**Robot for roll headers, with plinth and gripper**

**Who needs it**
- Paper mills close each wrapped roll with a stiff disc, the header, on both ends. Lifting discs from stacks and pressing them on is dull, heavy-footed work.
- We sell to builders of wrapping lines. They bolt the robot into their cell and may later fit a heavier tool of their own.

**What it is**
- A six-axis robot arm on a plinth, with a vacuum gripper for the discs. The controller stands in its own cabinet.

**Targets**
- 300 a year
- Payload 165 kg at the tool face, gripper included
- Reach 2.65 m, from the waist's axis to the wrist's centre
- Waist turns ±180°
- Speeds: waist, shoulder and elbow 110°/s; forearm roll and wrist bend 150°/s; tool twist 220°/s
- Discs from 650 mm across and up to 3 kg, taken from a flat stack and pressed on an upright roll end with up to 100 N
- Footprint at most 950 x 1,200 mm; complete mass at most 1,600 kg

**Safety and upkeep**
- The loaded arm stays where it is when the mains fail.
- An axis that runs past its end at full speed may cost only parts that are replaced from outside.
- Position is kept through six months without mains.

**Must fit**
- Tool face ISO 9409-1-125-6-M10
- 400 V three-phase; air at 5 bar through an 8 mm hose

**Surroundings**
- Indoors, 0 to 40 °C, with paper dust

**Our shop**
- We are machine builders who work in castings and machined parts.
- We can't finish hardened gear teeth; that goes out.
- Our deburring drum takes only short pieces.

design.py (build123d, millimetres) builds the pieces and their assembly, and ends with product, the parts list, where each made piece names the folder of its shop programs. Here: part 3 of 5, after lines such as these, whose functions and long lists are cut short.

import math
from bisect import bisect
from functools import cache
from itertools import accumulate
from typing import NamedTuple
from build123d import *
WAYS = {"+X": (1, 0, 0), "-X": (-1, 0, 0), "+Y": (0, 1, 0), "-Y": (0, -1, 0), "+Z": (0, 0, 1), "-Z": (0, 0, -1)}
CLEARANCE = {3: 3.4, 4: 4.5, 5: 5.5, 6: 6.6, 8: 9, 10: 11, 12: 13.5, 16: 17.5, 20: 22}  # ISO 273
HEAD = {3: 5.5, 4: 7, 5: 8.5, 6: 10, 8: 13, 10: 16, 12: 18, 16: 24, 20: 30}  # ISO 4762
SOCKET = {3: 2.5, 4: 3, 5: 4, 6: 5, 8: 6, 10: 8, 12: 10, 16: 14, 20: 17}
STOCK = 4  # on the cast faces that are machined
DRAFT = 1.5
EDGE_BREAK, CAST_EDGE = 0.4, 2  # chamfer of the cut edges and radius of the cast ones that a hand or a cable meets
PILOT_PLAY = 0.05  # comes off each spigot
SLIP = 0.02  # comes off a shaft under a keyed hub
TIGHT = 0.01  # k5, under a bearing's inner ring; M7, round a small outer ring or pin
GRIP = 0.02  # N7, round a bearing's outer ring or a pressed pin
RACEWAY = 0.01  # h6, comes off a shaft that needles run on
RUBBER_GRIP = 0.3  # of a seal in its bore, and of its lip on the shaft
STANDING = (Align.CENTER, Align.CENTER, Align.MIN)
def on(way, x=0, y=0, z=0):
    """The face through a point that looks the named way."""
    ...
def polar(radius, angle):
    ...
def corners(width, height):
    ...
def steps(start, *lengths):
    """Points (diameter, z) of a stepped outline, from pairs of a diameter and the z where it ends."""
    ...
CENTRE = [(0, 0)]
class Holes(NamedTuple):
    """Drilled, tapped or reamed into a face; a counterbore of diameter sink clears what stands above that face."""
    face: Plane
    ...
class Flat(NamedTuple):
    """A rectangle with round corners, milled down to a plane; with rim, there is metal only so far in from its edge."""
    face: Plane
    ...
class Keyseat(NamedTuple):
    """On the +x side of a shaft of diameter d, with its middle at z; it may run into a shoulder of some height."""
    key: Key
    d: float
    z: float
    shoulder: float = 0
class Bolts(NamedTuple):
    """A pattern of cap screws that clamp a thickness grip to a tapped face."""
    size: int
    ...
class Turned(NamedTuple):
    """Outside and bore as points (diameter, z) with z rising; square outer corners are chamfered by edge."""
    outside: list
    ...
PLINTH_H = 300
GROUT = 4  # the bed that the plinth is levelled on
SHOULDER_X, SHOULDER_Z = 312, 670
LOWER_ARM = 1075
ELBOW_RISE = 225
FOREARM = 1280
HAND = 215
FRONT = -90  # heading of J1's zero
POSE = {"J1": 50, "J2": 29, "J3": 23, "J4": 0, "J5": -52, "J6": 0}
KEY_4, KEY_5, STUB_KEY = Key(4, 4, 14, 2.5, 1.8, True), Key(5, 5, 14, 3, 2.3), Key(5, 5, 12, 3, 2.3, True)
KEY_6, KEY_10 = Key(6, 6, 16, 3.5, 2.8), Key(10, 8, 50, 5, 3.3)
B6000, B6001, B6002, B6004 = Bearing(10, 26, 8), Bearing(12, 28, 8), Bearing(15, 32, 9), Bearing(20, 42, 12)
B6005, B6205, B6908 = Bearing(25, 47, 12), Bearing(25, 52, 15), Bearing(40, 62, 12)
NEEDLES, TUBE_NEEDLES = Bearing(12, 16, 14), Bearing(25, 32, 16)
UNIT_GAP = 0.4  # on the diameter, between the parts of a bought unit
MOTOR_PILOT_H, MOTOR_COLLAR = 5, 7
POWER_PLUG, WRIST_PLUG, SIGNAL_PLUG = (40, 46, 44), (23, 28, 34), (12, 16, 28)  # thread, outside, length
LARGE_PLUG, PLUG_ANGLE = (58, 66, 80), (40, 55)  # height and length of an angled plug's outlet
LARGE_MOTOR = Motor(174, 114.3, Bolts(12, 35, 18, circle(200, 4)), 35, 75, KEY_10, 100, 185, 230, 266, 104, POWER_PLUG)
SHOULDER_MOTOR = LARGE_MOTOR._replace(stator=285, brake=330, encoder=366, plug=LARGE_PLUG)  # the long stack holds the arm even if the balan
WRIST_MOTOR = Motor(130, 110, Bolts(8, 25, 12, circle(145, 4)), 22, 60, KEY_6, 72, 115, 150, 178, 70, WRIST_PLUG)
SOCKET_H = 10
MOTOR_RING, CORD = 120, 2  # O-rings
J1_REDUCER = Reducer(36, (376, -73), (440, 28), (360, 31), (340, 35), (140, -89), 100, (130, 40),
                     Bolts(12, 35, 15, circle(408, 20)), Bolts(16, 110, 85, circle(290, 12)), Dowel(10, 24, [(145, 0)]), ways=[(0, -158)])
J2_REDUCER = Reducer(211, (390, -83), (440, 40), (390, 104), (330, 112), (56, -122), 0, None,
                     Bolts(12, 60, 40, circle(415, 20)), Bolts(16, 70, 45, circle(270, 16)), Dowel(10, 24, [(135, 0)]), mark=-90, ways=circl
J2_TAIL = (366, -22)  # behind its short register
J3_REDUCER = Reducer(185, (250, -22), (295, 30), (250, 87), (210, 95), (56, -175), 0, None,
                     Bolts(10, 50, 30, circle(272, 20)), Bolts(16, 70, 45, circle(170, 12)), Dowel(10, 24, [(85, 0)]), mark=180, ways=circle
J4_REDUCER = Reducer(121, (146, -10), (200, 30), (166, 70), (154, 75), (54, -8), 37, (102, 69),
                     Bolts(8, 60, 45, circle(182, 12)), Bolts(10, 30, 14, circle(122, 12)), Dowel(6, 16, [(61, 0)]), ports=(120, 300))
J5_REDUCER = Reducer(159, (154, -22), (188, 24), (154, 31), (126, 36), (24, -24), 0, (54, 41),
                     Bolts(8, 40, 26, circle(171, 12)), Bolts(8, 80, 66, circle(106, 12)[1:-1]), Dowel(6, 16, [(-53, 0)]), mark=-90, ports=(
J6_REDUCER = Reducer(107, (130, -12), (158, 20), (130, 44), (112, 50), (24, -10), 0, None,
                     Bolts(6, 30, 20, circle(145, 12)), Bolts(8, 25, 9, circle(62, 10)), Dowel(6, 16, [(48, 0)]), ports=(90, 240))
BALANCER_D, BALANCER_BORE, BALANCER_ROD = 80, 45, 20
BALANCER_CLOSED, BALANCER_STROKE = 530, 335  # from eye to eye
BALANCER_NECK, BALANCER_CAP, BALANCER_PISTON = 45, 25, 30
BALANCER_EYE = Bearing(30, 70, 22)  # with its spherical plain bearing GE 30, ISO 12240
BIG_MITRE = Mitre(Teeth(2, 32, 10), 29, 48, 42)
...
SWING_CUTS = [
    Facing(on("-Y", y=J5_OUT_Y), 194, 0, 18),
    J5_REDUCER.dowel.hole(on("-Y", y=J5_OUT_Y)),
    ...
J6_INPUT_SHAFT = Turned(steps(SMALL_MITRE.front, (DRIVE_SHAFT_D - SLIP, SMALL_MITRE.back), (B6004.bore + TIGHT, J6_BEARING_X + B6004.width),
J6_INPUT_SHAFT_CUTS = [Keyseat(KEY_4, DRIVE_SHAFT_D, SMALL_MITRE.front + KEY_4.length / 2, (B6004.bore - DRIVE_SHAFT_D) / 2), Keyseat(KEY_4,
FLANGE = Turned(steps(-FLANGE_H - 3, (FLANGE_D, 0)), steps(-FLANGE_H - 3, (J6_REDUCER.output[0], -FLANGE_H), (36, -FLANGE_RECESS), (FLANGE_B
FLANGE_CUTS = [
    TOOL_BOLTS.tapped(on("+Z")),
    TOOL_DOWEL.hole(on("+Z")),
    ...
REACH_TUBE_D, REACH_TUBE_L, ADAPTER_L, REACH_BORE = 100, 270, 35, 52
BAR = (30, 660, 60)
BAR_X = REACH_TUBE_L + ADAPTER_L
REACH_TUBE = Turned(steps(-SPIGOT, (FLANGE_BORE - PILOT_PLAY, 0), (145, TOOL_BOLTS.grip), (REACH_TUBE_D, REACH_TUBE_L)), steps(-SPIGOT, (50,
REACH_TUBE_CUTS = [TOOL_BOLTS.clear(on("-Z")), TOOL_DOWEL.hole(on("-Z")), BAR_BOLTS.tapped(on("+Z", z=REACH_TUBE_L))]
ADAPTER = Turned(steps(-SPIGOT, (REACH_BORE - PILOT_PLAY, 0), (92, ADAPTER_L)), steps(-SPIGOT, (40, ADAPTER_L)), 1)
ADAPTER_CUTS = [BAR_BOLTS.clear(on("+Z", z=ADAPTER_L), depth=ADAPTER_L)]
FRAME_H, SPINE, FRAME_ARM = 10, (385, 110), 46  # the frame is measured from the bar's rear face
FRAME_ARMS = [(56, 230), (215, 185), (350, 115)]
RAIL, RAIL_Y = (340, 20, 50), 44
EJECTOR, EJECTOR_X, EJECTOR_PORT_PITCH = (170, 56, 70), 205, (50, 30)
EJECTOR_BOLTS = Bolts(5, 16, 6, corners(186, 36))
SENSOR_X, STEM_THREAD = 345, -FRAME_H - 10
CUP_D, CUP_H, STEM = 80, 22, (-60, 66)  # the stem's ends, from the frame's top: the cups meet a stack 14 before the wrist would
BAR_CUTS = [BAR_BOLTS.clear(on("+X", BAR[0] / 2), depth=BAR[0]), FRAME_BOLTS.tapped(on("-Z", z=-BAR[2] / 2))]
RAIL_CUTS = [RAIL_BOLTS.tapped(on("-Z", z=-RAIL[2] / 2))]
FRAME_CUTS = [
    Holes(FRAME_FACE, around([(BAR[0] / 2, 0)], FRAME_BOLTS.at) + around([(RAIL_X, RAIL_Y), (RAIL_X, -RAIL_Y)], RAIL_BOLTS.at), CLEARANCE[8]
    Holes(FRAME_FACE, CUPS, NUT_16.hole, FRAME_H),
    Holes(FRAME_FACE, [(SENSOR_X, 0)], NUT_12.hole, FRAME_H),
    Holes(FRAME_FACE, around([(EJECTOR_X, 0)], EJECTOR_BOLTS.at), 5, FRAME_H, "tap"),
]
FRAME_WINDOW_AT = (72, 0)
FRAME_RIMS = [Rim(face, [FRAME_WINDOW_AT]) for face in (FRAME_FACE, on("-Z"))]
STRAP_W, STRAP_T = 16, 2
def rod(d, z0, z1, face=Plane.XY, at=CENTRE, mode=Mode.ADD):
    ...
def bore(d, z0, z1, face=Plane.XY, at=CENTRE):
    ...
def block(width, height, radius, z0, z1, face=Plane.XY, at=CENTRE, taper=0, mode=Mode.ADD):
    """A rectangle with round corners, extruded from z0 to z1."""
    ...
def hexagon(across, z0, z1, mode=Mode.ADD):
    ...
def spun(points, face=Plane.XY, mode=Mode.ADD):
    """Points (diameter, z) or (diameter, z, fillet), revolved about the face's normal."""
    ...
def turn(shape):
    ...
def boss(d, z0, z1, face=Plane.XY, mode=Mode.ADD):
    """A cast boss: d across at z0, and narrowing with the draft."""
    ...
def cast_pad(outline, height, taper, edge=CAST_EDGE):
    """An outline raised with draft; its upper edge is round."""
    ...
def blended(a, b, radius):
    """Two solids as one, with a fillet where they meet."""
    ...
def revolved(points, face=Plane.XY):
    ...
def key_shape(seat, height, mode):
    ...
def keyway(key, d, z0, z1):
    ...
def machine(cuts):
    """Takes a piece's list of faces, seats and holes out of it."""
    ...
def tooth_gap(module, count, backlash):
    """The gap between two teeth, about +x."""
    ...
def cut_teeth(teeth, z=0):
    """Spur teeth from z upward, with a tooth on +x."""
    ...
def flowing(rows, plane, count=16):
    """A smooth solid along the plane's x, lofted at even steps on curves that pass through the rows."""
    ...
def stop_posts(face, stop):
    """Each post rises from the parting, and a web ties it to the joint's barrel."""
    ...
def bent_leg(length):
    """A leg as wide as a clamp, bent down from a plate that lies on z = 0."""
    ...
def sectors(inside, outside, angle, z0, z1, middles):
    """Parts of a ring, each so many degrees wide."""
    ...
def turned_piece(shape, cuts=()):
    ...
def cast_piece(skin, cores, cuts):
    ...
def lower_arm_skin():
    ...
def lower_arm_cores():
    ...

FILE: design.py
def make_lower_arm():
    return cast_piece(lower_arm_skin(), lower_arm_cores(), LOWER_ARM_CUTS)


def elbow_housing_skin():
    with BuildPart() as skin:
        add(blended(flowing(ELBOW_SHELL, Plane.XZ), revolved(ELBOW_BARREL, on("+Y")), 4))
        stop_posts(J3_CASE_FACE, J3_STOP)
        block(WRIST_MOTOR.square + 10, WRIST_MOTOR.square + 10, 14, -50, STOCK, J5_MOTOR_FACE, taper=DRAFT)
        block(BOX[0] + 10, BOX[1] + 10, 14, -50, STOCK, ELBOW_BOX, taper=DRAFT)
    return skin.part


def elbow_housing_cores():
    with BuildPart() as barrel:
        spun(ELBOW_BARREL_ROOM, on("+Y"))
    with BuildPart() as tube:
        spun(ELBOW_ROOM, on("+X", z=ELBOW_RISE))
        with BuildSketch(Plane.XZ) as belly:
            Polygon(*ELBOW_BELLY, align=None)
            fillet(belly.vertices(), 12)
        extrude(amount=ELBOW_BELLY_W / 2, both=True)
        rod(98, -70, 40, J5_MOTOR_FACE)
        block(*BOX_WINDOW, -50, 40, ELBOW_BOX)
    return [barrel.part, tube.part]


def make_elbow_housing():
    return cast_piece(elbow_housing_skin(), elbow_housing_cores(), ELBOW_CUTS)


def make_forearm_barrel():
    return cast_piece(revolved(BARREL), [revolved(BARREL_ROOM)], BARREL_CUTS)


def make_forearm_nose():
    return cast_piece(revolved(NOSE), [revolved(NOSE_ROOM)], NOSE_CUTS)


def cheek_outline(face, root_d, end_d):
    """Two circles, about the cross shaft and J5, and the tangents between them."""
    slant = 90 + math.degrees(math.asin((end_d - root_d) / 2 / -CROSS_X))
    (ax, ay), (bx, by) = polar(end_d / 2, slant), polar(root_d / 2, slant)
    with BuildSketch(face, mode=Mode.PRIVATE) as outline:
        with BuildLine():
            ThreePointArc((ax, -ay), (end_d / 2, 0), (ax, ay))
            Line((ax, ay), (CROSS_X + bx, by))
            ThreePointArc((CROSS_X + bx, by), (CROSS_X - root_d / 2, 0), (CROSS_X + bx, -by))
            Line((CROSS_X + bx, -by), (ax, -ay))
        make_face()
    return outline.sketch


def gear_hollow(floor):
    """The pocket for three spur gears, as it is cast."""
    with BuildSketch(floor.offset(STOCK), mode=Mode.PRIVATE) as outline:
        for x, d in GEAR_POCKETS:
            with Locations((x, 0)):
                Circle(d / 2 - 2 * STOCK)
    extrude(outline.sketch, J6_COVER_Y - J6_FLOOR_Y + 1, taper=-DRAFT, mode=Mode.SUBTRACT)


def wrist_body_skin():
    rear = WRIST_REAR - STOCK - 1.5
    with BuildPart() as skin:
        for way, height, ring, slope in (("+Y", ROOT_Y + STOCK - WRIST_PARTING, 6, DRAFT), ("-Y", 18, WRIST_PARTING - J5_RING_Y, 6)):
            with BuildSketch(on(way, y=WRIST_PARTING), mode=Mode.PRIVATE) as root:
                with Locations(((rear + ROOT_FRONT) / 2, 0)):
                    Rectangle(ROOT_FRONT - rear, ROOT_H)
                fillet(root.vertices().group_by(Axis.X)[-1], 42)
                fillet(root.vertices().group_by(Axis.X)[0], 6)
            add(cast_pad(root.sketch, height, slope))
            add(cast_pad(cheek_outline(on(way, y=WRIST_PARTING), ROOT_H - 4, J5_RING_D), ring, slope))
        with BuildSketch(on("-Y", WRIST_IDLER_X, WRIST_PARTING - 10)):
            SlotCenterToCenter(-CROSS_X, GEAR_HUMP + 2)
        extrude(amount=WRIST_PARTING - 10 - J5_COVER_Y + STOCK, taper=DRAFT)
        boss(J5_REDUCER.flange[0] + 2, -4, STOCK, J5_CASE_FACE)
        boss(J5_REDUCER.spigot[0] - 8, STOCK, WRIST_PARTING - J5_CASE_Y + 1, J5_CASE_FACE, Mode.SUBTRACT)
        boss(ROOT_BORE - 8, STOCK, -95, ROOT_FACE, Mode.SUBTRACT)
        boss(B6002.outside - 7, -94, WRIST_PARTING - ROOT_Y + 1, ROOT_FACE, Mode.SUBTRACT)
        gear_hollow(on("-Y", y=J5_FLOOR_Y))
    return skin.part


def make_wrist_body():
    return cast_piece(wrist_body_skin(), [], WRIST_BODY_CUTS)


def wrist_cheek_skin():
    parting = ROOT_Y - STOCK
    with BuildPart() as skin:
        extrude(cheek_outline(on("+Y", y=parting), *CHEEK_ENDS), J6_COVER_Y + STOCK - parting, taper=DRAFT)
        fillet(skin.edges().group_by(Axis.Y)[-1], 6)
        gear_hollow(on("+Y", y=J6_FLOOR_Y))
        for x, d in ((0, 54), (CROSS_X, ROOT_BORE + 8)):
            boss(d, 0, parting - CHEEK_NOSE_Y + STOCK, on("-Y", x, parting))
    return skin.part


def make_wrist_cheek():
    return cast_piece(wrist_cheek_skin(), [], CHEEK_CUTS)


def swing_housing_skin():
    with BuildPart() as skin:
        spun(KNUCKLE, on("+Y"))
        spun([(0, -20), (60, -10), *SNOUT[1:]], on("+X"))
    return skin.part


def swing_housing_cores():
    with BuildPart() as core:
        rod(46, -80, 85, on("+Y"))
        spun([(0, 0), *steps(0, (32, J6_BEARING_X + 18), (39, J6_CASE_X + 45)), (0, J6_CASE_X + 45)], on("+X"))
    return [core.part]


def make_swing_housing():
    return cast_piece(swing_housing_skin(), swing_housing_cores(), SWING_CUTS)


# ---------------------------------------------------------------- gears and shafts


def gear_piece(shape, teeth, z=0, cuts=(), key=None):
    with BuildPart() as gear:
        turn(shape)
        machine(cuts)
        if key:
            keyway(key, shape.bore[0][0], shape.bore[0][1], shape.bore[-1][1])
        cut_teeth(teeth, z)
    return gear.part


def make_j1_pinion():
    return gear_piece(PINION, J1_PINION, key=KEY_10)


def make_j1_idler_gear():
    return gear_piece(IDLER, J1_IDLER)


def make_j1_centre_gear():
    return gear_piece(WHEEL, J1_WHEEL, cuts=WHEEL_CUTS)


def make_j5_gear_shaft():
    return gear_piece(J5_GEAR_SHAFT, WRIST_TEETH, J5_GEAR_Z, J5_GEAR_SHAFT_CUTS)


def make_j6_gear_shaft():
    return gear_piece(J6_GEAR_SHAFT, WRIST_TEETH, J6_GEAR_Z, J6_GEAR_SHAFT_CUTS)


def make_wrist_idler_gear():
    return gear_piece(WRIST_IDLER, IDLER_TEETH, cuts=[IDLER_GROOVE])


def make_j5_input_gear():
    return gear_piece(J5_INPUT_GEAR, WRIST_TEETH, key=STUB_KEY)


def make_j5_drive_tube():
    d, start, end = TUBE_JOURNAL
    with BuildPart() as tube:
        rod(B6005.bore - RACEWAY, 0, DRIVE_TUBE_L)
        spun([(d, start), (B6005.bore, start), (B6005.bore, end), (d, end)], mode=Mode.SUBTRACT)
        bore(DRIVE_TUBE_BORE, 0, DRIVE_TUBE_L)
        for face, depth in NEEDLE_SEATS:
            spun([(TUBE_END[0], 0), (B6005.bore, -TUBE_END[1]), (B6005.bore, 0)], face, Mode.SUBTRACT)
            bore(NEEDLE_RELIEF, NEEDLES.width - depth, 0, face)
            bore(NEEDLES.outside - GRIP, -depth, 0, face)  # N6
        machine(TUBE_GROOVES + DRIVE_TUBE_CUTS)
    return tube.part


def make_j5_front_tube():
    return turned_piece(FRONT_TUBE, FRONT_TUBE_GROOVES + FRONT_TUBE_CUTS)


def make_j6_drive_shaft():
    tip, cone = DRIVE_SHAFT_END
    return turned_piece(Turned([(tip, 0), *steps(cone, (DRIVE_SHAFT_D - RACEWAY, DRIVE_SHAFT_L))], edge=0), [*DRIVE_SHAFT_CUTS, DRIVE_SHAFT_TAP, DRIVE_SHAFT_GROOVE])


def make_j4_rotor_shaft():
    return turned_piece(J4_SHAFT, J4_SHAFT_CUTS)


def make_j6_input_shaft():
    return turned_piece(J6_INPUT_SHAFT, J6_INPUT_SHAFT_CUTS)


def make_idler_axle():
    return turned_piece(AXLE, AXLE_CUTS)


# ---------------------------------------------------------------- other turned pieces


def make_axle_spacer():
    return turned_piece(AXLE_SPACER)


def make_j5_spacer():
    return turned_piece(J5_SPACER)


def make_j6_spacer():
    return turned_piece(J6_SPACER)


def make_tube_spacer():
    return turned_piece(TUBE_SPACER)


def make_motor_spacer():
    return turned_piece(MOTOR_SPACER)


def make_shaft_spacer():
    return turned_piece(SHAFT_SPACER)


def make_seal_sleeve():
    return turned_piece(SEAL_SLEEVE)


def make_shaft_guard():
    return turned_piece(GUARD)


def make_cable_liner():
    return turned_piece(LINER, [LINER_GROOVE])


def make_cable_tube():
    return turned_piece(CABLE_TUBE, CABLE_TUBE_CUTS)


def make_balancer_pin():
    return turned_piece(BALANCER_PIN, [PIN_GROOVE])


def make_hub_cap():
    return turned_piece(HUB_CAP, HUB_CAP_CUTS)


def make_j4_motor_sleeve():
    return turned_piece(SLEEVE, SLEEVE_CUTS)


def make_j4_end_shield():
    return turned_piece(SHIELD, SHIELD_CUTS)


def make_forearm_tube():
    with BuildPart() as tube:
        turn(FOREARM_TUBE)
        fillet([edge for edge in tube.edges().filter_by(GeomType.CIRCLE) if math.isclose(2 * edge.radius, TUBE_D)], TUBE_ROOT)
        machine(FOREARM_TUBE_CUTS)
    return tube.part


def make_wrist_neck():
    return turned_piece(NECK, NECK_CUTS)


def make_tool_flange():
    return turned_piece(FLANGE, FLANGE_CUTS)


def make_gripper_tube():
    return turned_piece(REACH_TUBE, REACH_TUBE_CUTS)


def make_gripper_adapter():
    return turned_piece(ADAPTER, ADAPTER_CUTS)


# ---------------------------------------------------------------- plates and bars


def plate_piece(outline, thickness, cuts=()):
    with BuildPart() as plate:
        extrude(outline, thickness)
        machine(cuts)
    return plate.part


def sole_plate_outline():
    with BuildSketch() as outline:
        Circle(SOLE_D / 2)
        with Locations(SOLE_TAIL_AT):
            RectangleRounded(*SOLE_TAIL)
        Circle(SOLE_CUTS[1].rough / 2, mode=Mode.SUBTRACT)
    return outline.sketch


def make_sole_plate():
    return plate_piece(sole_plate_outline(), SOLE, SOLE_CUTS)


def connector_panel_outline():
    with BuildSketch() as outline:
        RectangleRounded(*PANEL[:2], 12)
        with Locations(*INLETS):
            RectangleRounded(*INLET_CUTOUT, 3, mode=Mode.SUBTRACT)
        with Locations(*PANEL_BOLTS.at, CELL_LEAD_AT):
            Circle(LEAD_HOLE / 2, mode=Mode.SUBTRACT)
        with Locations(AIR_UNION_AT):
            Circle(NUT_16.hole / 2, mode=Mode.SUBTRACT)
    return outline.sketch


def make_connector_panel():
    return plate_piece(connector_panel_outline(), PANEL[2], PANEL_TAPS + PANEL_RIMS)


def port_cover_outline():
    with BuildSketch() as outline:
        Circle(PORT_COVER[0] / 2)
        with Locations(*PORT_BOLTS.at):
            Circle(CLEARANCE[PORT_BOLTS.size] / 2, mode=Mode.SUBTRACT)
    return outline.sketch


def make_port_cover():
    return plate_piece(port_cover_outline(), PORT_COVER[1])


def harness_clamp_outline():
    """One half."""
    with BuildSketch() as outline:
        Rectangle(*CLAMP[:2], align=(Align.CENTER, Align.MIN))
        for x, d in TRUNK.values():
            with Locations((x, 0)):
                Circle((d - CLAMP_SQUEEZE) / 2, mode=Mode.SUBTRACT)
    return outline.sketch


def make_harness_clamp():
    return plate_piece(harness_clamp_outline(), CLAMP[2], CLAMP_CUTS)

def bracket_outline(side, tab_end=None):
    """Lies under a distributor, with a tongue toward that side of y; a tab may reach into its window."""
    with BuildSketch() as outline:
        Rectangle(*BOX[:2])
        with Locations((TONGUE_X, side * TONGUE_L / 2)):
            Rectangle(CLAMP[0], TONGUE_L)
        fillet(outline.vertices(), 6)
        RectangleRounded(*BRACKET_WINDOW, mode=Mode.SUBTRACT)
        if tab_end is not None:
            with Locations((0, tab_end)):
                Rectangle(CLAMP[0], BRACKET_WINDOW[1] / 2 - tab_end, align=(Align.CENTER, Align.MIN))
        with Locations(*BOX_BOLTS.at):
            Circle(CLEARANCE[BOX_BOLTS.size] / 2, mode=Mode.SUBTRACT)
    return outline.sketch


def hanger_outline(leg_end):
    with BuildSketch() as outline:
        with Locations((0, leg_end)):
            Rectangle(CLAMP[0], HANGER_FOOT - leg_end, align=(Align.CENTER, Align.MIN))
        fillet(outline.vertices().group_by(Axis.Y)[-1], 6)
        with Locations(*HANGER_BOLTS.at):
            Circle(CLEARANCE[HANGER_BOLTS.size] / 2, mode=Mode.SUBTRACT)
    return outline.sketch


def bent_piece(outline, leg, cuts):
    with BuildPart() as bracket:
        extrude(outline, BRACKET_T)
        bent_leg(leg)
        machine(cuts)
    return bracket.part


def make_turret_bracket():
    return bent_piece(bracket_outline(-1, BEND_START), TAB_L, TURRET_BRACKET_CUTS)


def make_elbow_bracket():
    return plate_piece(bracket_outline(1), BRACKET_T, ELBOW_BRACKET_CUTS)


def make_trunk_hanger():
    return bent_piece(hanger_outline(BEND_START), HANGER_L, HANGER_CUTS)


def buffer_cuts(stop):
    """Three walls are milled away, and leave the fourth as a slotted tab."""
    width, height, wall = stop.tube
    return [Flat(on("+X", z=-height / 2 - 2), height + 4, width + 26, 11, BUFFER_TAB),
            *(Flat(on("+Z", *place, -0.5), 10, CLEARANCE[stop.bolts.size], 3, wall + 0.5) for place in stop.bolts.at)]


def buffer_piece(stop):
    """Its end lies on the post's flank, which takes the blow; the tab only keeps it there."""
    width, height, wall = stop.tube
    section = Plane.YZ.shift_origin((0, 0, wall - height / 2))
    with BuildPart() as buffer:
        block(width, height, 2 * wall, -stop.buffer, BUFFER_TAB, section)
        block(width - 2 * wall, height - 2 * wall, wall, -stop.buffer, BUFFER_TAB, section, mode=Mode.SUBTRACT)
        machine(buffer_cuts(stop))
    return buffer.part


def make_j2_stop_buffer():
    return buffer_piece(J2_STOP)


def make_j3_stop_buffer():
    return buffer_piece(J3_STOP)


def bearing_retainer_outline():
    with BuildSketch() as outline:
        Circle(RETAINER.outside / 2)
        Circle(RETAINER.bore / 2, mode=Mode.SUBTRACT)
        with Locations(*RETAINER_BOLTS.at):
            Circle(CLEARANCE[RETAINER_BOLTS.size] / 2, mode=Mode.SUBTRACT)
    return outline.sketch


def make_bearing_retainer():
    return plate_piece(bearing_retainer_outline(), RETAINER.width)


def make_j1_stop_bar():
    with BuildPart() as bar:
        block(*STOP_BAR, 0, *STOP_BAR_ENDS)
        machine(STOP_BAR_CUTS)
    return bar.part


def wrist_cover_outline():
    with BuildSketch() as outline:
        SlotCenterToCenter(-CROSS_X, GEAR_HUMP)
        with Locations((-WRIST_IDLER_X, 0)):
            Circle(COVER_CUTS[0].rough / 2, mode=Mode.SUBTRACT)
    return outline.sketch


def make_wrist_cover():
    return plate_piece(wrist_cover_outline(), COVER_H, COVER_CUTS)


def gripper_frame_outline():
    with BuildSketch() as outline:
        with Locations((SPINE[0] / 2, 0)):
            RectangleRounded(*SPINE, 5)
        for x, y in FRAME_ARMS:
            with Locations((x, 0)):
                SlotCenterToCenter(2 * y, FRAME_ARM, rotation=90)
        fillet([v for v in outline.vertices() if abs(abs(v.Y) - SPINE[1] / 2) < 0.1 and 10 < v.X < SPINE[0] - 10], 6)
        with Locations(FRAME_WINDOW_AT):
            RectangleRounded(56, 48, 10, mode=Mode.SUBTRACT)
    return outline.sketch


def make_gripper_frame():
    return plate_piece(gripper_frame_outline(), FRAME_H, FRAME_CUTS + FRAME_RIMS)


def make_gripper_bar():
    with BuildPart() as bar:
        Box(*BAR)
        chamfer(bar.edges(), EDGE_BREAK)
        machine(BAR_CUTS)
    return bar.part


def make_gripper_rail():
    with BuildPart() as rail:
        Box(*RAIL)
        chamfer(rail.edges(), EDGE_BREAK)
        machine(RAIL_CUTS)
    return rail.part


def make_encoder_backup_board():
    with BuildPart() as board:
        Box(*BOARD, align=STANDING)
        bore(3.2, 0, BOARD[2], at=BOARD_BOLTS.at)
    return board.part


# ---------------------------------------------------------------- bought: motors and reducers


def power_socket(motor):
    return on("+X", motor.square / 2, 0, motor.stator - max(28, motor.plug[1] / 2 + 2))


def signal_socket(motor):
    return on("+X", motor.cap / 2 + 2, 0, motor.brake + 12)


def motor_frame(motor, z0, z1):
    with BuildSketch(Plane.XY.offset(z0), mode=Mode.PRIVATE) as outline:
        Rectangle(motor.square, motor.square)
        with Locations(*corners(motor.square, motor.square)):
            Circle(motor.square / math.sqrt(2) - math.hypot(*motor.bolts.at[0]) + HEAD[motor.bolts.size] / 2 + 2, mode=Mode.SUBTRACT)
        fillet(outline.vertices(), 4)
    extrude(outline.sketch, z1 - z0)


def make_motor_stator(motor):
    with BuildPart() as stator:
        block(motor.square, motor.square, 14, 0, motor.bolts.grip)
        motor_frame(motor, motor.bolts.grip, motor.stator)
        rod(motor.pilot - PILOT_PLAY, -MOTOR_PILOT_H, 0)
        rod(motor.plug[0], -2, SOCKET_H, power_socket(motor))
        spun(steps(0, (MOTOR_RING - 1, 0.8 * CORD)) + steps(0, (MOTOR_RING + 2 * CORD + 1, 0.8 * CORD))[::-1], mode=Mode.SUBTRACT)
        bore(motor.rotor + 1.4, 20, motor.stator - 8)
        bore(motor.shaft + 8 + UNIT_GAP, -MOTOR_PILOT_H, motor.stator)
        bore(motor.shaft + 24 + UNIT_GAP, 2, 16)
        machine([motor.bolts.clear(on("+Z", z=motor.bolts.grip))])
    return stator.part


def motor_shaft_tap(motor):
    return [(END_SCREW if motor.shaft == LARGE_MOTOR.shaft else MITRE_END_SCREW).tapped(on("-Z", z=-motor.reach))]


def motor_keyseat(motor):
    return Keyseat(motor.key, motor.shaft, 2 + motor.key.length / 2 - motor.reach)


def make_motor_rotor(motor):
    collar = motor.shaft + 8
    with BuildPart() as rotor:
        turn(Turned(steps(-motor.reach, (motor.shaft - SLIP, -MOTOR_COLLAR), (collar, 26), (motor.rotor, motor.stator - 12), (collar, motor.stator + 8),
                          (motor.rotor, motor.stator + 14), (12, motor.brake + 8), (motor.cap - 24, motor.brake + 10))))
        if motor is not WRIST_MOTOR:  # its key goes in after the spacer
            key_shape(motor_keyseat(motor), motor.key.height, Mode.ADD)
        else:
            machine([motor_keyseat(motor)])
        machine(motor_shaft_tap(motor))
    return rotor.part


def make_motor_brake(motor):
    with BuildPart() as brake:
        motor_frame(motor, motor.stator, motor.brake)
        chamfer(brake.edges().group_by(Axis.Z)[-1] + brake.edges().group_by(Axis.Z)[0], 2)
        bore(motor.rotor + 2, motor.stator, motor.stator + 15)
        bore(14, motor.stator, motor.brake)
    return brake.part


def make_motor_encoder(motor):
    with BuildPart() as encoder:
        rod(motor.cap, motor.brake, motor.encoder)
        fillet(encoder.edges().sort_by(Axis.Z)[-1], 6)
        rod(SIGNAL_PLUG[0], -6, SOCKET_H, signal_socket(motor))
        bore(motor.cap - 20, motor.brake, motor.brake + 12)
    return encoder.part


def case_holes(unit):
    ports = [cut for face in case_ports(unit) for cut in grease_port(face, unit.flange[0] / 4, 1)]
    if unit is J5_REDUCER:
        return [unit.case_bolts.tapped(on("-Z")), *ports]
    seat = min(unit.case_bolts.grip, unit.flange[1])
    return [unit.case_bolts.clear(on("+Z", z=seat), above=unit.flange[1] - seat, depth=seat), *ports]


def carrier_holes(unit):
    face = on("+Z", z=unit.output[1])
    through = unit.output_bolts.clear(on("-Z", z=unit.output[1] - unit.output_bolts.grip), above=30)
    return [through if unit is J1_REDUCER else unit.output_bolts.tapped(face), unit.dowel.hole(face)]


def input_holes(unit):
    if unit is J1_REDUCER:
        return [WHEEL_BOLTS.tapped(on("-Z", z=unit.input[1]))]
    return [SMALL_END_SCREW.tapped(on("-Z", z=J5_STUB_END))] if unit is J5_REDUCER else []


def carrier_outline(unit, gap=0):
    """The carrier has a waist, where the case holds it in its two angular-contact bearings."""
    body, start, end = min(unit.output[0] - 4, unit.spigot[0] - 18), unit.spigot[1], unit.front[1]
    return steps(start, (body + gap, start + 8 + gap), (body - 6 + gap, end - 26 - gap), (body + gap, end - 20 - gap), (unit.output[0] - PILOT_PLAY + gap, unit.output[1]))


def case_ring(unit):
    """Bore of the O-ring in the spigot's groove."""
    return unit.spigot[0] - 1.6 * CORD


RING_Z = -5
J5_STUB_END = 0.5 - J5_CASE_Y - J5_GEAR_Z - J5_INPUT_GEAR.bore[-1][1]


def make_reducer_case(unit):
    outside = steps(unit.spigot[1], *([J2_TAIL] if unit is J2_REDUCER else []), (unit.spigot[0] - PILOT_PLAY, 0), unit.flange, unit.front)
    with BuildPart() as case:
        turn(Turned(outside))
        spun([(0, unit.spigot[1]), *carrier_outline(unit, UNIT_GAP), (0, unit.output[1])], mode=Mode.SUBTRACT)
        spun(steps(RING_Z - 1.4, (case_ring(unit), RING_Z + 1.4)) + steps(RING_Z - 1.4, (unit.spigot[0], RING_Z + 1.4))[::-1], mode=Mode.SUBTRACT)
        for start, (d, end) in ((0, unit.flange), (unit.flange[1], unit.front)):
            block(ZERO_GROOVE, ZERO_GROOVE, 0, start, end, Plane(Rot(0, 0, unit.mark)), [(d / 2, 0)], mode=Mode.SUBTRACT)
        machine(case_holes(unit))
    return case.part


def make_reducer_carrier(unit):
    face = unit.output[1]
    with BuildPart() as carrier:
        turn(Turned(carrier_outline(unit)))
        if unit.pilot and unit.pilot[1] > face:
            rod(unit.pilot[0] - PILOT_PLAY, face, unit.pilot[1])
        elif unit.pilot:
            bore(unit.pilot[0], unit.pilot[1], face)
        bore(unit.input[0] + UNIT_GAP, unit.spigot[1], face - 12)
        bore(unit.input[0] + 12 + UNIT_GAP, face - 22 - UNIT_GAP / 2, face - 12)
        if unit.bore:
            bore(unit.bore, 0, face + 10)
        if unit.ways:
            bore(GREASE_WAY, unit.spigot[1], face, at=unit.ways)
        machine(carrier_holes(unit))
    return carrier.part


def make_reducer_input(unit, shaft=0, key=None, depth=0):
    d, end = unit.input
    with BuildPart() as gear:
        turn(Turned(steps(end, (d - PILOT_PLAY, unit.output[1] - 22), (d + 12, unit.output[1] - 12 - UNIT_GAP / 2))))
        if unit.bore:
            bore(unit.bore, end, unit.output[1])
        if shaft:
            bore(shaft, end, end + depth)
            keyway(key, shaft, end, end + depth)
        if unit is J5_REDUCER:
            turn(Turned(steps(J5_STUB_END, (INPUT_STUB - SLIP, -J5_CASE_Y - J5_GEAR_Z), (20, end + 1))))
            key_shape(Keyseat(STUB_KEY, INPUT_STUB, J5_STUB_END + 6.5), STUB_KEY.height, Mode.ADD)
        machine(input_holes(unit))
    return gear.part


def make_j4_stator():
    start, end = J4_STACK
    return turned_piece(Turned(steps(start - 16, (100, start), (J4_STATOR_D - PILOT_PLAY, end), (100, end + 16)), steps(start - 16, (82, start), (J4_ROTOR_D + 1.4, end), (82, end + 16))))


def j4_brake_holes():
    return [BRAKE_BOLTS.clear(on("-Z")), ENCODER_BOLTS.tapped(on("-Z"))]


def make_j4_brake():
    return turned_piece(Turned(steps(0, (100, BRAKE_BOLTS.grip - SHORT_SPIGOT - 1), (BRAKE_PILOT - PILOT_PLAY, BRAKE_BOLTS.grip)),
                               steps(0, (ENCODER_PILOT, 22), (77, BRAKE_BOLTS.grip))), j4_brake_holes())


def make_j4_brake_disc():
    with BuildPart() as disc:
        turn(Turned(steps(13, (50, 22.3), (76, 33.7)), steps(13, (J4_SHAFT_END, 33.7))))
        keyway(KEY_5, J4_SHAFT_END, 13, 34)
    return disc.part


def make_j4_encoder():
    end = ENCODER_BOLTS.grip + SHORT_SPIGOT
    return turned_piece(Turned(steps(0, (72, ENCODER_BOLTS.grip), (ENCODER_PILOT - PILOT_PLAY, end)), steps(0, (J4_DISC_SEAT + 2, 2), (44.4, 8), (57, 14), (44.4, end))), [ENCODER_BOLTS.clear(on("-Z"))])


def make_j4_encoder_disc():
    end = J4_DISC_END - ENCODER_END
    return turned_piece(Turned(steps(3, (44, 9), (56, 13), (44, end)), steps(3, (J4_DISC_SEAT + SLIP, end)), 0.3))


# ---------------------------------------------------------------- bought: machine elements


@cache
def make_ring(inside, outside, width):
    """Washers, shims, seals, magnet rings and the rings of bearings."""
    with BuildPart() as ring:
        rod(outside, 0, width)
        bore(inside, 0, width)
    return ring.part


def make_inner_ring(bearing):
    return make_ring(bearing.bore, bearing.race, bearing.width)


def make_outer_ring(bearing, cage=0):
    return make_ring(bearing.race + UNIT_GAP + cage, bearing.outside, bearing.width)


CAGE = 5  # what a drawn ball cage takes of a bearing's diameter
NEEDLE_PLAY = 0.04


def make_needle_bearing(bearing):
    return make_ring(bearing.bore + NEEDLE_PLAY, bearing.outside, bearing.width)


def make_ball_cage(bearing):
    return revolved(steps(1, (bearing.race + 0.1, bearing.width - 1)) + steps(1, (bearing.race + UNIT_GAP + CAGE - 0.1, bearing.width - 1))[::-1])


def set_screw_hole(hub, z, shaft):
    return Holes(on("+X", hub / 2, 0, z), CENTRE, SET_SCREW[0], (hub - shaft) / 2, "tap")


@cache
def make_mitre_gear(mitre, shaft, key):
    """Apex at the origin, hub toward +z."""
    m, count, width, backlash = mitre.teeth
    cone = m * count / math.sqrt(2)
    toe = 1 - width / cone
    point = lambda share, height: (math.sqrt(2) * share * (cone + height), share * (cone - height) / math.sqrt(2))
    gap = Pos(-cone, 0) * tooth_gap(m, count * math.sqrt(2), backlash)
    ends = [Plane(Vector(1, 0, 1).normalized() * cone * share, (1, 0, -1), (1, 0, 1)) * gap.transform_geometry(Matrix([[share, 0, 0, 0], [0, share, 0, 0], [0, 0, 1, 0]]))
            for share in (toe - 0.02, 1.02)]
    cutter = Solid.make_loft([end.outer_wire() for end in ends], True)
    heel, inner = point(1, -2.2 * m), point(toe, -2.2 * m)
    with BuildPart() as gear:
        spun([(shaft, mitre.front), (inner[0] - 3, mitre.front), inner, point(toe, m), point(1, m), heel, (mitre.hub, heel[1]), (mitre.hub, mitre.back), (shaft, mitre.back)])
        add([Rot(0, 0, 360 * (k + 0.5) / count) * cutter for k in range(count)], mode=Mode.SUBTRACT)
        keyway(key, shaft, 0, mitre.back)
        machine([set_screw_hole(mitre.hub, mitre.back - SET_SCREW_BACK, shaft)])
    return gear.part


@cache
def make_coupling_hub(shaft, key):
    """The shaft ends at z = 0, and the jaws stand beyond it."""
    with BuildPart() as hub:
        turn(Turned(steps(-HUB_L, (HUB_D, 0)), steps(-HUB_L, (shaft, 0)), 0.4))
        sectors(JAW_BORE, HUB_D - 1, 90 / JAWS, 0, JAW_H, [(90 + 360 * k) / JAWS for k in range(JAWS)])
        chamfer(hub.edges().group_by(Axis.Z)[-1], 0.8)
        keyway(key, shaft, -HUB_L, 0)
        machine([set_screw_hole(HUB_D, -HUB_KEY_Z, shaft)])
    return hub.part


def make_coupling_spider():
    start = (JAW_GAP - SPIDER.width) / 2
    with BuildPart() as spider:
        rod(SPIDER.outside, start, start + SPIDER.width)
        sectors(SPIDER.bore + 1, HUB_D - 2, 90 / JAWS + SPIDER_GRIP, start, start + SPIDER.width, [180 * k / JAWS for k in range(2 * JAWS)])
        bore(SPIDER.bore, 0, JAW_GAP)
    return spider.part


@cache
def make_lock_nut(nut):
    with BuildPart() as piece:
        hexagon(nut.across, 0, nut.height)
        bore(nut.d, 0, nut.height)
    return piece.part


@cache
def make_key(key):
    with BuildPart() as piece:
        with BuildSketch():
            Rectangle(key.length, key.width) if key.square else SlotOverall(key.length, key.width)
        extrude(amount=key.height)
    return piece.part


@cache
def make_cap_screw(size, length):
    tip, head = min(0.6, 0.12 * size), HEAD[size]
    with BuildPart() as screw:
        spun([(0, -length), (size - 2 * tip, -length), (size, tip - length), (size, 0), (head, 0), (head, 0.9 * size), (head - 0.18 * size, size), (0, size)])
        hexagon(SOCKET[size], 0.45 * size, size, Mode.SUBTRACT)
    return screw.part


@cache
def make_set_screw(size, length):
    with BuildPart() as screw:
        rod(size, -length, 0)
        chamfer(screw.edges().sort_by(Axis.Z)[0], min(0.6, 0.12 * size))
        hexagon(size / 2, -size / 2, 0, Mode.SUBTRACT)
    return screw.part


@cache
def make_shoulder_screw():
    shoulder = IDLER_LIFT + B6000.width
    with BuildPart() as screw:
        turn(Turned(steps(-IDLER_PIN.length, (IDLER_PIN.size, 0), (B6000.bore - SLIP, shoulder), (16, shoulder + 7)), edge=0.3))
        hexagon(5, shoulder + 3, shoulder + 7, Mode.SUBTRACT)
    return screw.part


def make_diamond_pin(d, length):
    """Its upper half is relieved along x, so that it clocks a flange and leaves the centring to the spigot."""
    with BuildPart() as pin:
        turn(Turned(steps(0, (d - SLIP, length)), edge=d / 10))
        with BuildSketch(Plane.XY.offset(length / 2)):
            Circle(d)
            Polygon((0.35 * d, 0), (0, 0.75 * d), (-0.35 * d, 0), (0, -0.75 * d), mode=Mode.SUBTRACT)
        extrude(amount=length, mode=Mode.SUBTRACT)
    return pin.part


@cache
def make_o_ring(inside):
    with BuildPart() as ring:
        Torus((inside + CORD) / 2, CORD / 2)
    return ring.part


def make_round_pin(d, length, cuts=()):
    """Ground to m6."""
    return turned_piece(Turned(steps(0, (d + TIGHT, length)), edge=1), cuts)


STOP_PIN_TAP = STOP_SCREW.tapped(on("+Z", z=STOP_PIN[1]))


def make_circlip(size):
    """Without its lugs"""
    with BuildPart() as clip:
        add(make_ring(*size))
        block(size.outside, 3, 0, 0, size.width, at=[(size.outside / 2, 0)], mode=Mode.SUBTRACT)
    return clip.part


@cache
def make_shaft_seal(seal):
    """The grease lies toward -z."""
    d, outside, width = seal
    rim = min(5, (outside - d) / 3)
    return revolved([(outside + RUBBER_GRIP, 0), (outside + RUBBER_GRIP, width), (d + width / 3, width), (d - RUBBER_GRIP, width / 3), (d - RUBBER_GRIP, width / 6), (d + width / 2, width / 6),
                     (d + 2 * width / 3, 0.75 * width), (outside - rim, 0.75 * width), (outside - rim, 0)])


def balancer_eye():
    with BuildSketch(Plane.YZ, mode=Mode.PRIVATE) as ring:
        Circle(BALANCER_EYE.outside / 2)
        Circle(BALANCER_EYE.bore / 2, mode=Mode.SUBTRACT)
    extrude(ring.sketch, BALANCER_EYE.width / 2, both=True)


def make_balancer_cylinder():
    """From its eye along +z. The gas jacket round the bore and the filling valve are left out"""
    floor, end = BALANCER_NECK + BALANCER_CAP, BALANCER_CLOSED - BALANCER_NECK
    with BuildPart() as cylinder:
        turn(Turned(steps(BALANCER_NECK, (BALANCER_D, end)), edge=3))
        balancer_eye()
        block(BALANCER_EYE.width - 2, BALANCER_BORE, 4, BALANCER_EYE.race / 2, BALANCER_NECK)
        bore(BALANCER_BORE, floor, floor + BALANCER_PISTON + BALANCER_STROKE)
        bore(BALANCER_ROD + UNIT_GAP, floor, end)
    return cylinder.part


def make_balancer_rod():
    """From its eye along -z."""
    end = BALANCER_NECK + BALANCER_CAP - BALANCER_CLOSED
    with BuildPart() as piston_rod:
        turn(Turned(steps(end, (BALANCER_BORE - UNIT_GAP, end + BALANCER_PISTON), (BALANCER_ROD, -BALANCER_EYE.race / 2))))
        balancer_eye()
    return piston_rod.part


def make_sealing_cap():
    d, height = COVER_CAP
    return revolved([(d - 4, 0), (d + RUBBER_GRIP, 0), (d + RUBBER_GRIP, height, 1.5), (0, height), (0, height - 2), (d - 4, height - 2)])


def make_grease_nipple():
    with BuildPart() as nipple:
        spun([(0, -5.5), (NIPPLE, -5.5), (NIPPLE, 4), (4.5, 6), (6.5, 8), (4.5, 11), (0, 11)])
        hexagon(9, 0, 4)
    return nipple.part


def make_grease_vent():
    with BuildPart() as vent:
        turn(Turned(steps(-5.5, (NIPPLE, 4), (8, 8)), edge=0.4))
        hexagon(10, 0, 5)
    return vent.part


def make_anchor():
    """Stud, washer and nut as one piece, without what lies in the floor"""
    with BuildPart() as anchor:
        turn(Turned(steps(-ANCHOR_SEAT - GROUT, (20, 0), (37, 3), (20, 28))))
        hexagon(30, 3, 21)
    return anchor.part


# ---------------------------------------------------------------- bought: electrics and air


def make_plug(thread, outside, length):
    return revolved([(thread, 2), (outside, 2), (outside, length - 8), (outside - 6, length), (0, length), (0, SOCKET_H), (thread, SOCKET_H)])


def make_angled_plug(thread, outside, length):
    height, reach = PLUG_ANGLE
    with BuildPart() as plug:
        add(make_plug(thread, outside, length))
        rod(outside - 4, length - 8, height + outside / 2)
        rod(outside - 6, 0, reach, on("+X", z=height))
    return plug.part


def make_grommet():
    """It is slit to each hole, and opens round the leads; the slits are drawn shut"""
    with BuildPart() as grommet:
        turn(Turned(steps(-18, (GROMMET_HOLE + RUBBER_GRIP, 0), (GROMMET_HOLE + 8, 4)), edge=1))
        for y, d in J1_LEADS:
            bore(d, -18, 4, at=[(0, y)])
    return grommet.part


def make_lead_bush():
    return turned_piece(Turned(steps(-2, (LEAD_HOLE + 4, 0), (LEAD_HOLE + RUBBER_GRIP, PANEL[2])), steps(-2, (3.2, PANEL[2])), 0.3))


def make_strap(d, reach, eyes=((0, TOOL_LINE_D + 1),)):
    """eyes: the place across the saddle and the bore of each."""
    with BuildPart() as strap:
        with BuildSketch():
            Circle(d / 2 + STRAP_T)
            for y, hole in eyes:
                with Locations((reach / 2, y)):
                    SlotCenterToCenter(reach, hole + 7)
            Circle(d / 2, mode=Mode.SUBTRACT)
            for y, hole in eyes:
                with Locations((reach, y)):
                    Circle(hole / 2, mode=Mode.SUBTRACT)
        extrude(amount=STRAP_W)
    return strap.part


def make_harness_strap():
    return make_strap(BALANCER_D, HARNESS_REACH, [(y, TRUNK[name][1] - CLAMP_SQUEEZE) for name, y in HARNESS_EYES.items()])


def box_gland(way, along, height, _):
    x, y, _ = WAYS[way]
    return on(way, x * BOX[0] / 2 + abs(y) * along, y * BOX[1] / 2 + abs(x) * along, height)


TURRET_AIR, ELBOW_AIR = on("-Z", TRUNK["air"][0]), box_gland(*ELBOW_GLANDS["tool"]).offset(GLAND_H)


def make_distributor(glands, air_end, sockets=()):
    """Air passes through it, between its air gland and the face air_end."""
    air, seat = box_gland(*glands["air"]).offset(GLAND_H), BOX_BOLTS.grip - BRACKET_T
    with BuildPart() as box:
        block(*BOX[:2], 6, 0, BOX[2])
        fillet(box.edges().group_by(Axis.Z)[-1], 3)
        for gland in (gland for name, gland in glands.items() if name != "harness"):
            rod(gland[3] + 2 * GLAND_WALL, -3, GLAND_H, box_gland(*gland))
        for face, plug in box_sockets(glands, sockets):
            rod(plug[0], -3, SOCKET_H, face)
        for mouth, other in ((air, air_end), (air_end, air)):
            bore(AIR_BORE, mouth.to_local_coords(other.origin).Z - AIR_BORE, 0, mouth)
        machine([BOX_BOLTS.clear(on("+Z", z=seat), above=BOX[2], depth=seat)])
    return box.part


def box_sockets(glands, more=()):
    return [(box_gland(*glands["harness"]), LARGE_PLUG), *more]


def make_inlet():
    with BuildPart() as inlet:
        block(*INLET[:2], 4, 0, INLET_BOLTS.grip)
        block(INLET[0], INLET[1] - 20, 5, 0, INLET[2])
        block(INLET_CUTOUT[0] - 2, INLET_CUTOUT[1] - 2, 3, -18, 0)
        block(INLET[0] - 8, INLET[1] - 28, 3, 12, INLET[2], mode=Mode.SUBTRACT)
        rod(3, 12, 24, at=[(x, y) for x in (-10, 0, 10) for y in range(-45, 46, 10)])
        machine([INLET_BOLTS.clear(on("+Z", z=INLET_BOLTS.grip))])
    return inlet.part


def make_air_union():
    with BuildPart() as union:
        turn(Turned(steps(-16, (NUT_16.d, 0), (14, 24)), steps(-16, (6, 24))))
        hexagon(NUT_16.across, 0, 7)
        bore(6, 0, 7)
    return union.part


def make_battery_box():
    with BuildPart() as box:
        block(*CELL_BOX[:2], 5, 0, CELL_BOX[2] - 2)
        block(CELL_BOX[0] - 5, CELL[1], 1, CELL_BOX_BOLTS.grip, CELL_BOX[2], mode=Mode.SUBTRACT)
        block(2, 30, 0, 0, 30, at=[(side * (2 * CELL_PITCH + 1), 0) for side in (1, -1)])
        machine([CELL_BOX_BOLTS.clear(on("+Z", z=CELL_BOX_BOLTS.grip), above=CELL_BOX[2]), LID_BOLTS.tapped(LID_FACE)])
    return box.part


LID_BOLTS, LID_FACE = Bolts(3, 8, 2, [(0, 34.5), (0, -34.5)]), on("+Z", z=CELL_BOX[2] - 2)


def make_battery_lid():
    with BuildPart() as lid:
        block(*CELL_BOX[:2], 5, 0, LID_BOLTS.grip)
        block(4 * CELL_PITCH, 20, 0, CELL_BOX_BOLTS.grip + CELL[0] + 0.4 - LID_FACE.origin.Z, 0)
        machine([LID_BOLTS.clear(on("+Z", z=LID_BOLTS.grip))])
    return lid.part


def make_cell():
    return turned_piece(Turned(steps(0, (CELL[0], CELL[1] - 1.5), (9, CELL[1]))))


STANDOFF_TAP = BOARD_BOLTS._replace(at=CENTRE).tapped(on("+Z", z=STANDOFF_H))


def make_standoff():
    with BuildPart() as standoff:
        hexagon(5.5, 0, STANDOFF_H)
        rod(3, -PANEL[2], 0)
        machine([STANDOFF_TAP])
    return standoff.part


EJECTOR_PORTS = [(k * EJECTOR_PORT_PITCH[0], side * EJECTOR_PORT_PITCH[1] / 2) for k in (-1, 0, 1) for side in (1, -1)]


def make_ejector():
    with BuildPart() as ejector:
        block(*EJECTOR[:2], 5, 0, EJECTOR[2])
        chamfer(ejector.edges().group_by(Axis.Z)[-1], 3)
        block(EJECTOR[0] + 30, EJECTOR[1], 5, 0, EJECTOR_BOLTS.grip)
        rod(12, 0, EJECTOR[2] + 8, at=EJECTOR_PORTS)
        rod(24, 0, 36, on("+X", EJECTOR[0] / 2, 0, 48))
        machine([EJECTOR_BOLTS.clear(on("+Z", z=EJECTOR_BOLTS.grip))])
    return ejector.part


def make_cup_stem():
    """A spring plunger, drawn at rest as one piece"""
    with BuildPart() as stem:
        turn(Turned(steps(STEM[0] - 8, (10, STEM[0]), (15, STEM_THREAD), (NUT_16.d, 30), (10, STEM[1] - 16), (14, STEM[1]))))
        hexagon(NUT_16.across, 0, NUT_16.height)
        hexagon(14, 30, 38)
        bore(4, STEM[0] - 8, STEM[1])
    return stem.part

def make_suction_cup():
    return revolved([(10, 0), (26, 0), (30, -9), (CUP_D, 2 - CUP_H), (CUP_D, -CUP_H), (CUP_D - 6, -CUP_H), (24, -14), (5, -14), (5, -9), (10, -9)])


def make_height_sensor():
    with BuildPart() as sensor:
        turn(Turned(steps(-30, (NUT_12.d, 40), (10, 52))))
        hexagon(NUT_12.across, 0, NUT_12.height)
    return sensor.part


# ---------------------------------------------------------------- places

FLOOR = Pos(*PLINTH_AT, GROUT)
BASE = Pos(0, 0, GROUT + PLINTH_H)
TURRET = BASE * Rot(0, 0, FRONT + POSE["J1"])
ARM = TURRET * Pos(SHOULDER_X, 0, SHOULDER_Z) * Rot(0, POSE["J2"], 0)
ELBOW = ARM * Pos(0, 0, LOWER_ARM) * Rot(0, POSE["J3"], 0)
FORE = ELBOW * Pos(0, 0, ELBOW_RISE) * Rot(POSE["J4"], 0, 0)
WRIST = FORE * Pos(FOREARM, 0, 0)
SWING = WRIST * Rot(0, POSE["J5"], 0)
TOOL = SWING * Pos(HAND, 0, 0) * Rot(POSE["J6"], 0, 0)


def at(link, way, x=0, y=0, z=0):
    return link * on(way, x, y, z).location


def up(z):
    return Pos(0, 0, z)


def clock(angle):
    return Rot(0, 0, angle)


def key_at(shaft, seat):
    return at(shaft, "+X", seat.d / 2 - seat.key.seat, 0, seat.z)


def set_screw_at(hub, d, key, z):
    """Its tip bears on the key."""
    return at(hub, "+X", d / 2 - key.seat + key.height + SET_SCREW[1], 0, z)


BIG_HALF, SMALL_HALF, SPUR_HALF = (180 / t.count for t in (BIG_MITRE.teeth, SMALL_MITRE.teeth, IDLER_TEETH))  # half a tooth
BIG_SET, SMALL_SET = BIG_MITRE.back - SET_SCREW_BACK, SMALL_MITRE.back - SET_SCREW_BACK

panel_at = at(FLOOR, "+Y", 0, PANEL_Y, PANEL_Z)
panel_front = panel_at * up(PANEL[2])
cell_box_at = panel_front * Pos(*CELL_BOX_AT)
standoffs_at = at(panel_at, "-Z", *BOARD_AT)
board_at = standoffs_at * up(STANDOFF_H)
j1_case_at, j1_carrier_at = BASE * up(DRUM_H), TURRET * up(DRUM_H)
j1_input_at = j1_case_at * clock(TRAIN_ANGLE)
j1_idler_at = BASE * Pos(*IDLER_AT, IDLER_Z)
j1_motor_at = BASE * Pos(*J1_MOTOR_AT, J1_MOTOR_Z)
j1_pinion_at = BASE * Pos(*J1_MOTOR_AT, PINION_Z) * clock(TRAIN_ANGLE)
j2_case_at, j2_carrier_at = TURRET * J2_CASE_FACE.location, at(ARM, "-Y", y=J2_CASE_Y)
j3_case_at, j3_carrier_at = ELBOW * J3_CASE_FACE.location, at(ARM, "-Y", 0, J3_CASE_Y, LOWER_ARM)
j2_rotor_at, j3_motor_at = TURRET * J2_MOTOR_FACE.location, ELBOW * J3_MOTOR_FACE.location
j2_motor_at = j2_rotor_at * clock(180)
hub_caps_at = [place * up(unit.output[1] + unit.output_bolts.grip) for place, unit in ((j2_carrier_at, J2_REDUCER), (j3_carrier_at, J3_REDUCER))]
ports_at = [at(ARM, "+Y", 0, PORT_Y, z) for z in PORTS]
turret_pad_at, elbow_pad_at, hanger_at = TURRET * TURRET_BOX.location, ELBOW * ELBOW_BOX.location, BASE * clock(180)
turret_box_at, elbow_box_at = turret_pad_at * up(BRACKET_T), elbow_pad_at * up(BRACKET_T)
harness_plugs_at = [box * box_gland(*glands["harness"]).location for box, glands in ((turret_box_at, TURRET_GLANDS), (elbow_box_at, ELBOW_GLANDS))]
clamp_seats_at = [hanger_at * leg_face(HANGER_L).location, turret_pad_at * leg_face(TAB_L).location, turret_pad_at * tongue_face(-1).location, elbow_pad_at * tongue_face(1).location]
clamps_at = [seat * up(CLAMP[1]) * Rot(tip, 0, 0) for seat, tip in zip(clamp_seats_at, (-90, -90, 90, 90))]  # z runs with the cables, toward the tool
j4_at = ELBOW * SLEEVE_FACE.location
j4_case_at = j4_at * up(SLEEVE_FLANGE)
j5_motor_at, j6_motor_at = ELBOW * J5_MOTOR_FACE.location * clock(180), ELBOW * J6_MOTOR_FACE.location * clock(90)
tube_at, barrel_at, nose_at, neck_at = (at(FORE, "+X", x) for x in (TUBE_X, BARREL_X, NOSE_X, NECK_X))
drive_tube_at, front_tube_at, drive_shaft_at = (at(FORE, "+X", x) * clock(90) for x in (DRIVE_TUBE_X, FRONT_TUBE_X, DRIVE_SHAFT_X))
j6_hubs_at, j5_hubs_at = ([shaft * up(-JAW_GAP), at(shaft, "-Z")] for shaft in (drive_shaft_at, front_tube_at))
tube_mitres_at = [at(FORE, "+X", REAR_APEX) * clock(90), at(WRIST, "-X", CROSS_X) * clock(-90)]
motor_mitre_at = at(FORE, "-Y", REAR_APEX) * clock(BIG_HALF)
wrist_rotors_at = [motor_mitre_at * up(-SIDE_MOTOR_Y), ELBOW * J6_MOTOR_FACE.location * clock(-90)]
j5_cross_at = at(WRIST, "-Y", CROSS_X) * clock(BIG_HALF)
j5_input_at = at(WRIST, "-Y", y=-J5_GEAR_Z) * clock(BIG_HALF)
j5_case_at, j5_carrier_at = WRIST * J5_CASE_FACE.location, SWING * J5_CASE_FACE.location
idlers_at = [at(WRIST, "-Y", WRIST_IDLER_X, J5_FLOOR_Y) * clock(SPUR_HALF + IDLER_RATIO * BIG_HALF),
             at(WRIST, "+Y", WRIST_IDLER_X, J6_FLOOR_Y) * clock(SPUR_HALF + IDLER_RATIO * SMALL_HALF)]
j6_shafts_at = [at(WRIST, "+Y", x) * clock(SMALL_HALF) for x in (CROSS_X, 0)]
j6_input_at = at(SWING, "+X") * clock(POSE["J5"])
small_mitres_at = [tube_mitres_at[1], *j6_shafts_at, j6_input_at]
covers_at = [at(WRIST, "-Y", WRIST_IDLER_X, J5_COVER_Y), at(WRIST, "+Y", WRIST_IDLER_X, J6_COVER_Y)]
j6_case_at, flange_at = SWING * J6_CASE_FACE.location, at(TOOL, "+X")
bar_at = TOOL * Pos(BAR_X + BAR[0] / 2, 0, 0)
frame_top = TOOL * Pos(BAR_X, 0, -BAR[2] / 2)
ejector_at = frame_top * Pos(EJECTOR_X, 0, 0)
straps_at = [at(ELBOW, "+X", TUBE_X - 23, 0, ELBOW_RISE) * clock(-90), barrel_at * up(90) * clock(-90), neck_at * up(18) * clock(-90),
             j6_case_at * up(27) * clock(-90), flange_at * up(REACH_TUBE_L - 22)]
sole_at = BASE * up(LEDGE_Z - SOLE)
cable_tube_at = sole_at * up(SOLE_FACE.origin.Z)
stop_bar_at = BASE * Pos(0, STOP_PAD_Y + STOP_BAR[1] / 2, STOP_PIVOT_Z) * Rot(0, STOP_SWING, 0)
stop_washer_at = BASE * STOP_PIVOT.location * up(STOP_BAR[1] + 0.5)
j2_buffers_at, j3_buffers_at = ([link * top.location for top in stop.tops(face)] for link, face, stop in ((TURRET, J2_CASE_FACE, J2_STOP), (ELBOW, J3_CASE_FACE, J3_STOP)))
balancer_pins_at = [TURRET * TURRET_PIN.location, ARM * ARM_PIN.location]
lower_eye, upper_eye = ((pin * up(EYE_MIDDLE)).position for pin in balancer_pins_at)
balancer_at = Plane(upper_eye, Plane(ARM).y_dir, lower_eye - upper_eye).location
balancer_rod_at = balancer_at * up((lower_eye - upper_eye).length)
harness_straps_at = [balancer_at * up(z) for z in HARNESS_STRAPS]
j4_plugs_at = [elbow_box_at * face.location for face, _ in J4_SOCKETS]
elbow_ports_at = [ELBOW * ELBOW_PORTS.face.location * Pos(*p) for p in ELBOW_PORTS.at]
j4_ports_at, j5_ports_at, j6_ports_at = ([case * face.location for face in case_ports(unit)] for case, unit in ((j4_case_at, J4_REDUCER), (j5_case_at, J5_REDUCER), (j6_case_at, J6_REDUCER)))
nipples_at = [BASE * J1_INLET.location, elbow_ports_at[0], j4_ports_at[0], WRIST * WRIST_INLET.location, *(place * HUB_CAP_CUTS[1].face.location for place in hub_caps_at), j6_ports_at[1]]
vents_at = [TURRET * J1_VENT.location, elbow_ports_at[1], j4_ports_at[1], *j5_ports_at, TURRET * TURRET_VENT.location, ELBOW * J3_VENT.location, j6_ports_at[0]]
earths_at = [at(panel_at, "-Z", *EARTH_AT), ARM * ARM_EARTH.location]
MOTORS = [(j1_motor_at, LARGE_MOTOR), (j2_motor_at, SHOULDER_MOTOR), (j3_motor_at, LARGE_MOTOR), (j5_motor_at, WRIST_MOTOR), (j6_motor_at, WRIST_MOTOR)]
power_plugs_at = [place * power_socket(motor).location for place, motor in MOTORS]
signal_plugs_at = [place * signal_socket(motor).location for place, motor in MOTORS]

# Screws are class 12.9. Those in turning parts, the set screws and the shoulder screws go in with thread lock, which seals them too.
# Faces that close a grease room without an O-ring (sole plate, cable tube, carriers, neck, hub caps, cheek, wrist covers) and the port covers get flange sealant
SCREWS = {  # the pattern, and the tapped faces that it goes into
    "Base screw": (BASE_BOLTS, [BASE]),
    "Sole plate screw": (SOLE_BOLTS, [BASE * LEDGE.location]),
    "Cable tube screw": (CABLE_TUBE_BOLTS, [sole_at * SOLE_FACE.location]),
    "Stop bar screw": (STOP_SCREW, [stop_washer_at]),
    "Panel screw": (PANEL_BOLTS, [panel_at]),
    "Inlet screw": (INLET_BOLTS, [panel_front * Pos(*p) for p in INLETS]),
    "Earth screw": (EARTH_SCREW, earths_at),
    "Battery box screw": (CELL_BOX_BOLTS, [cell_box_at]),
    "Battery lid screw": (LID_BOLTS, [cell_box_at * LID_FACE.location]),
    "Board screw": (BOARD_BOLTS, [board_at]),
    "J1 case screw": (J1_REDUCER.case_bolts, [j1_case_at]),
    "J1 carrier screw": (J1_REDUCER.output_bolts, [at(TURRET, "-Z", z=TURRET_Z)]),
    "Centre gear screw": (WHEEL_BOLTS, [at(j1_input_at, "-Z", z=J1_REDUCER.input[1])]),
    "Thread lock screw": (END_SCREW, [at(j1_idler_at, "-Z"), at(j1_pinion_at, "-Z")]),
    "Large motor screw": (LARGE_MOTOR.bolts, [j1_motor_at, j2_motor_at, j3_motor_at]),
    "J2 case screw": (J2_REDUCER.case_bolts, [j2_case_at]),
    "J2 carrier screw": (J2_REDUCER.output_bolts, [j2_carrier_at * up(J2_REDUCER.output[1])]),
    "J3 case screw": (J3_REDUCER.case_bolts, [j3_case_at]),
    "J3 carrier screw": (J3_REDUCER.output_bolts, [j3_carrier_at * up(J3_REDUCER.output[1])]),
    "Buffer screw": (J2_STOP.bolts, j2_buffers_at + j3_buffers_at),
    "Hanger screw": (HANGER_BOLTS, [hanger_at]),
    "Clamp screw": (CLAMP_BOLTS, clamp_seats_at),
    "Hub cap screw": (HUB_CAP_BOLTS, hub_caps_at),
    "Port cover screw": (PORT_BOLTS, ports_at),
    "Distributor screw": (BOX_BOLTS, [turret_pad_at, elbow_pad_at]),
    "End shield screw": (SHIELD_BOLTS, [at(j4_at, "-Z", z=SLEEVE_END)]),
    "Brake screw": (BRAKE_BOLTS, [at(j4_at, "-Z", z=SHIELD_END)]),
    "Encoder screw": (ENCODER_BOLTS, [at(j4_at, "-Z", z=BRAKE_END)]),
    "J4 case screw": (J4_REDUCER.case_bolts, [j4_at]),
    "Forearm tube screw": (TUBE_BOLTS, [tube_at]),
    "Barrel screw": (BARREL_BOLTS, [barrel_at]),
    "Retainer screw": (RETAINER_BOLTS, [neck_at * RETAINER_FACE.location]),
    "Mitre thread lock screw": (MITRE_END_SCREW, [at(motor_mitre_at, "-Z", z=BIG_MITRE.front)]),
    "Shaft thread lock screw": (SHAFT_END_SCREW, [at(small_mitres_at[0], "-Z", z=SMALL_MITRE.front)]),
    "Nose screw": (NOSE_BOLTS, [at(nose_at, "-Z")]),
    "Neck screw": (NECK_BOLTS, [WRIST * WRIST_REAR_FACE.location]),
    "Wrist motor screw": (WRIST_MOTOR.bolts, [j5_motor_at, j6_motor_at]),
    "J5 case screw": (J5_REDUCER.case_bolts, [at(j5_case_at, "-Z")]),
    "J5 carrier screw": (J5_REDUCER.output_bolts, [j5_carrier_at * up(J5_REDUCER.output[1])]),
    "Small thread lock screw": (SMALL_END_SCREW, [at(j5_cross_at, "-Z", z=BIG_MITRE.front), j5_input_at * up(J5_INPUT_GEAR.bore[-1][1])]),
    "Cheek screw": (CHEEK_BOLTS, [WRIST * ROOT_FACE.location]),
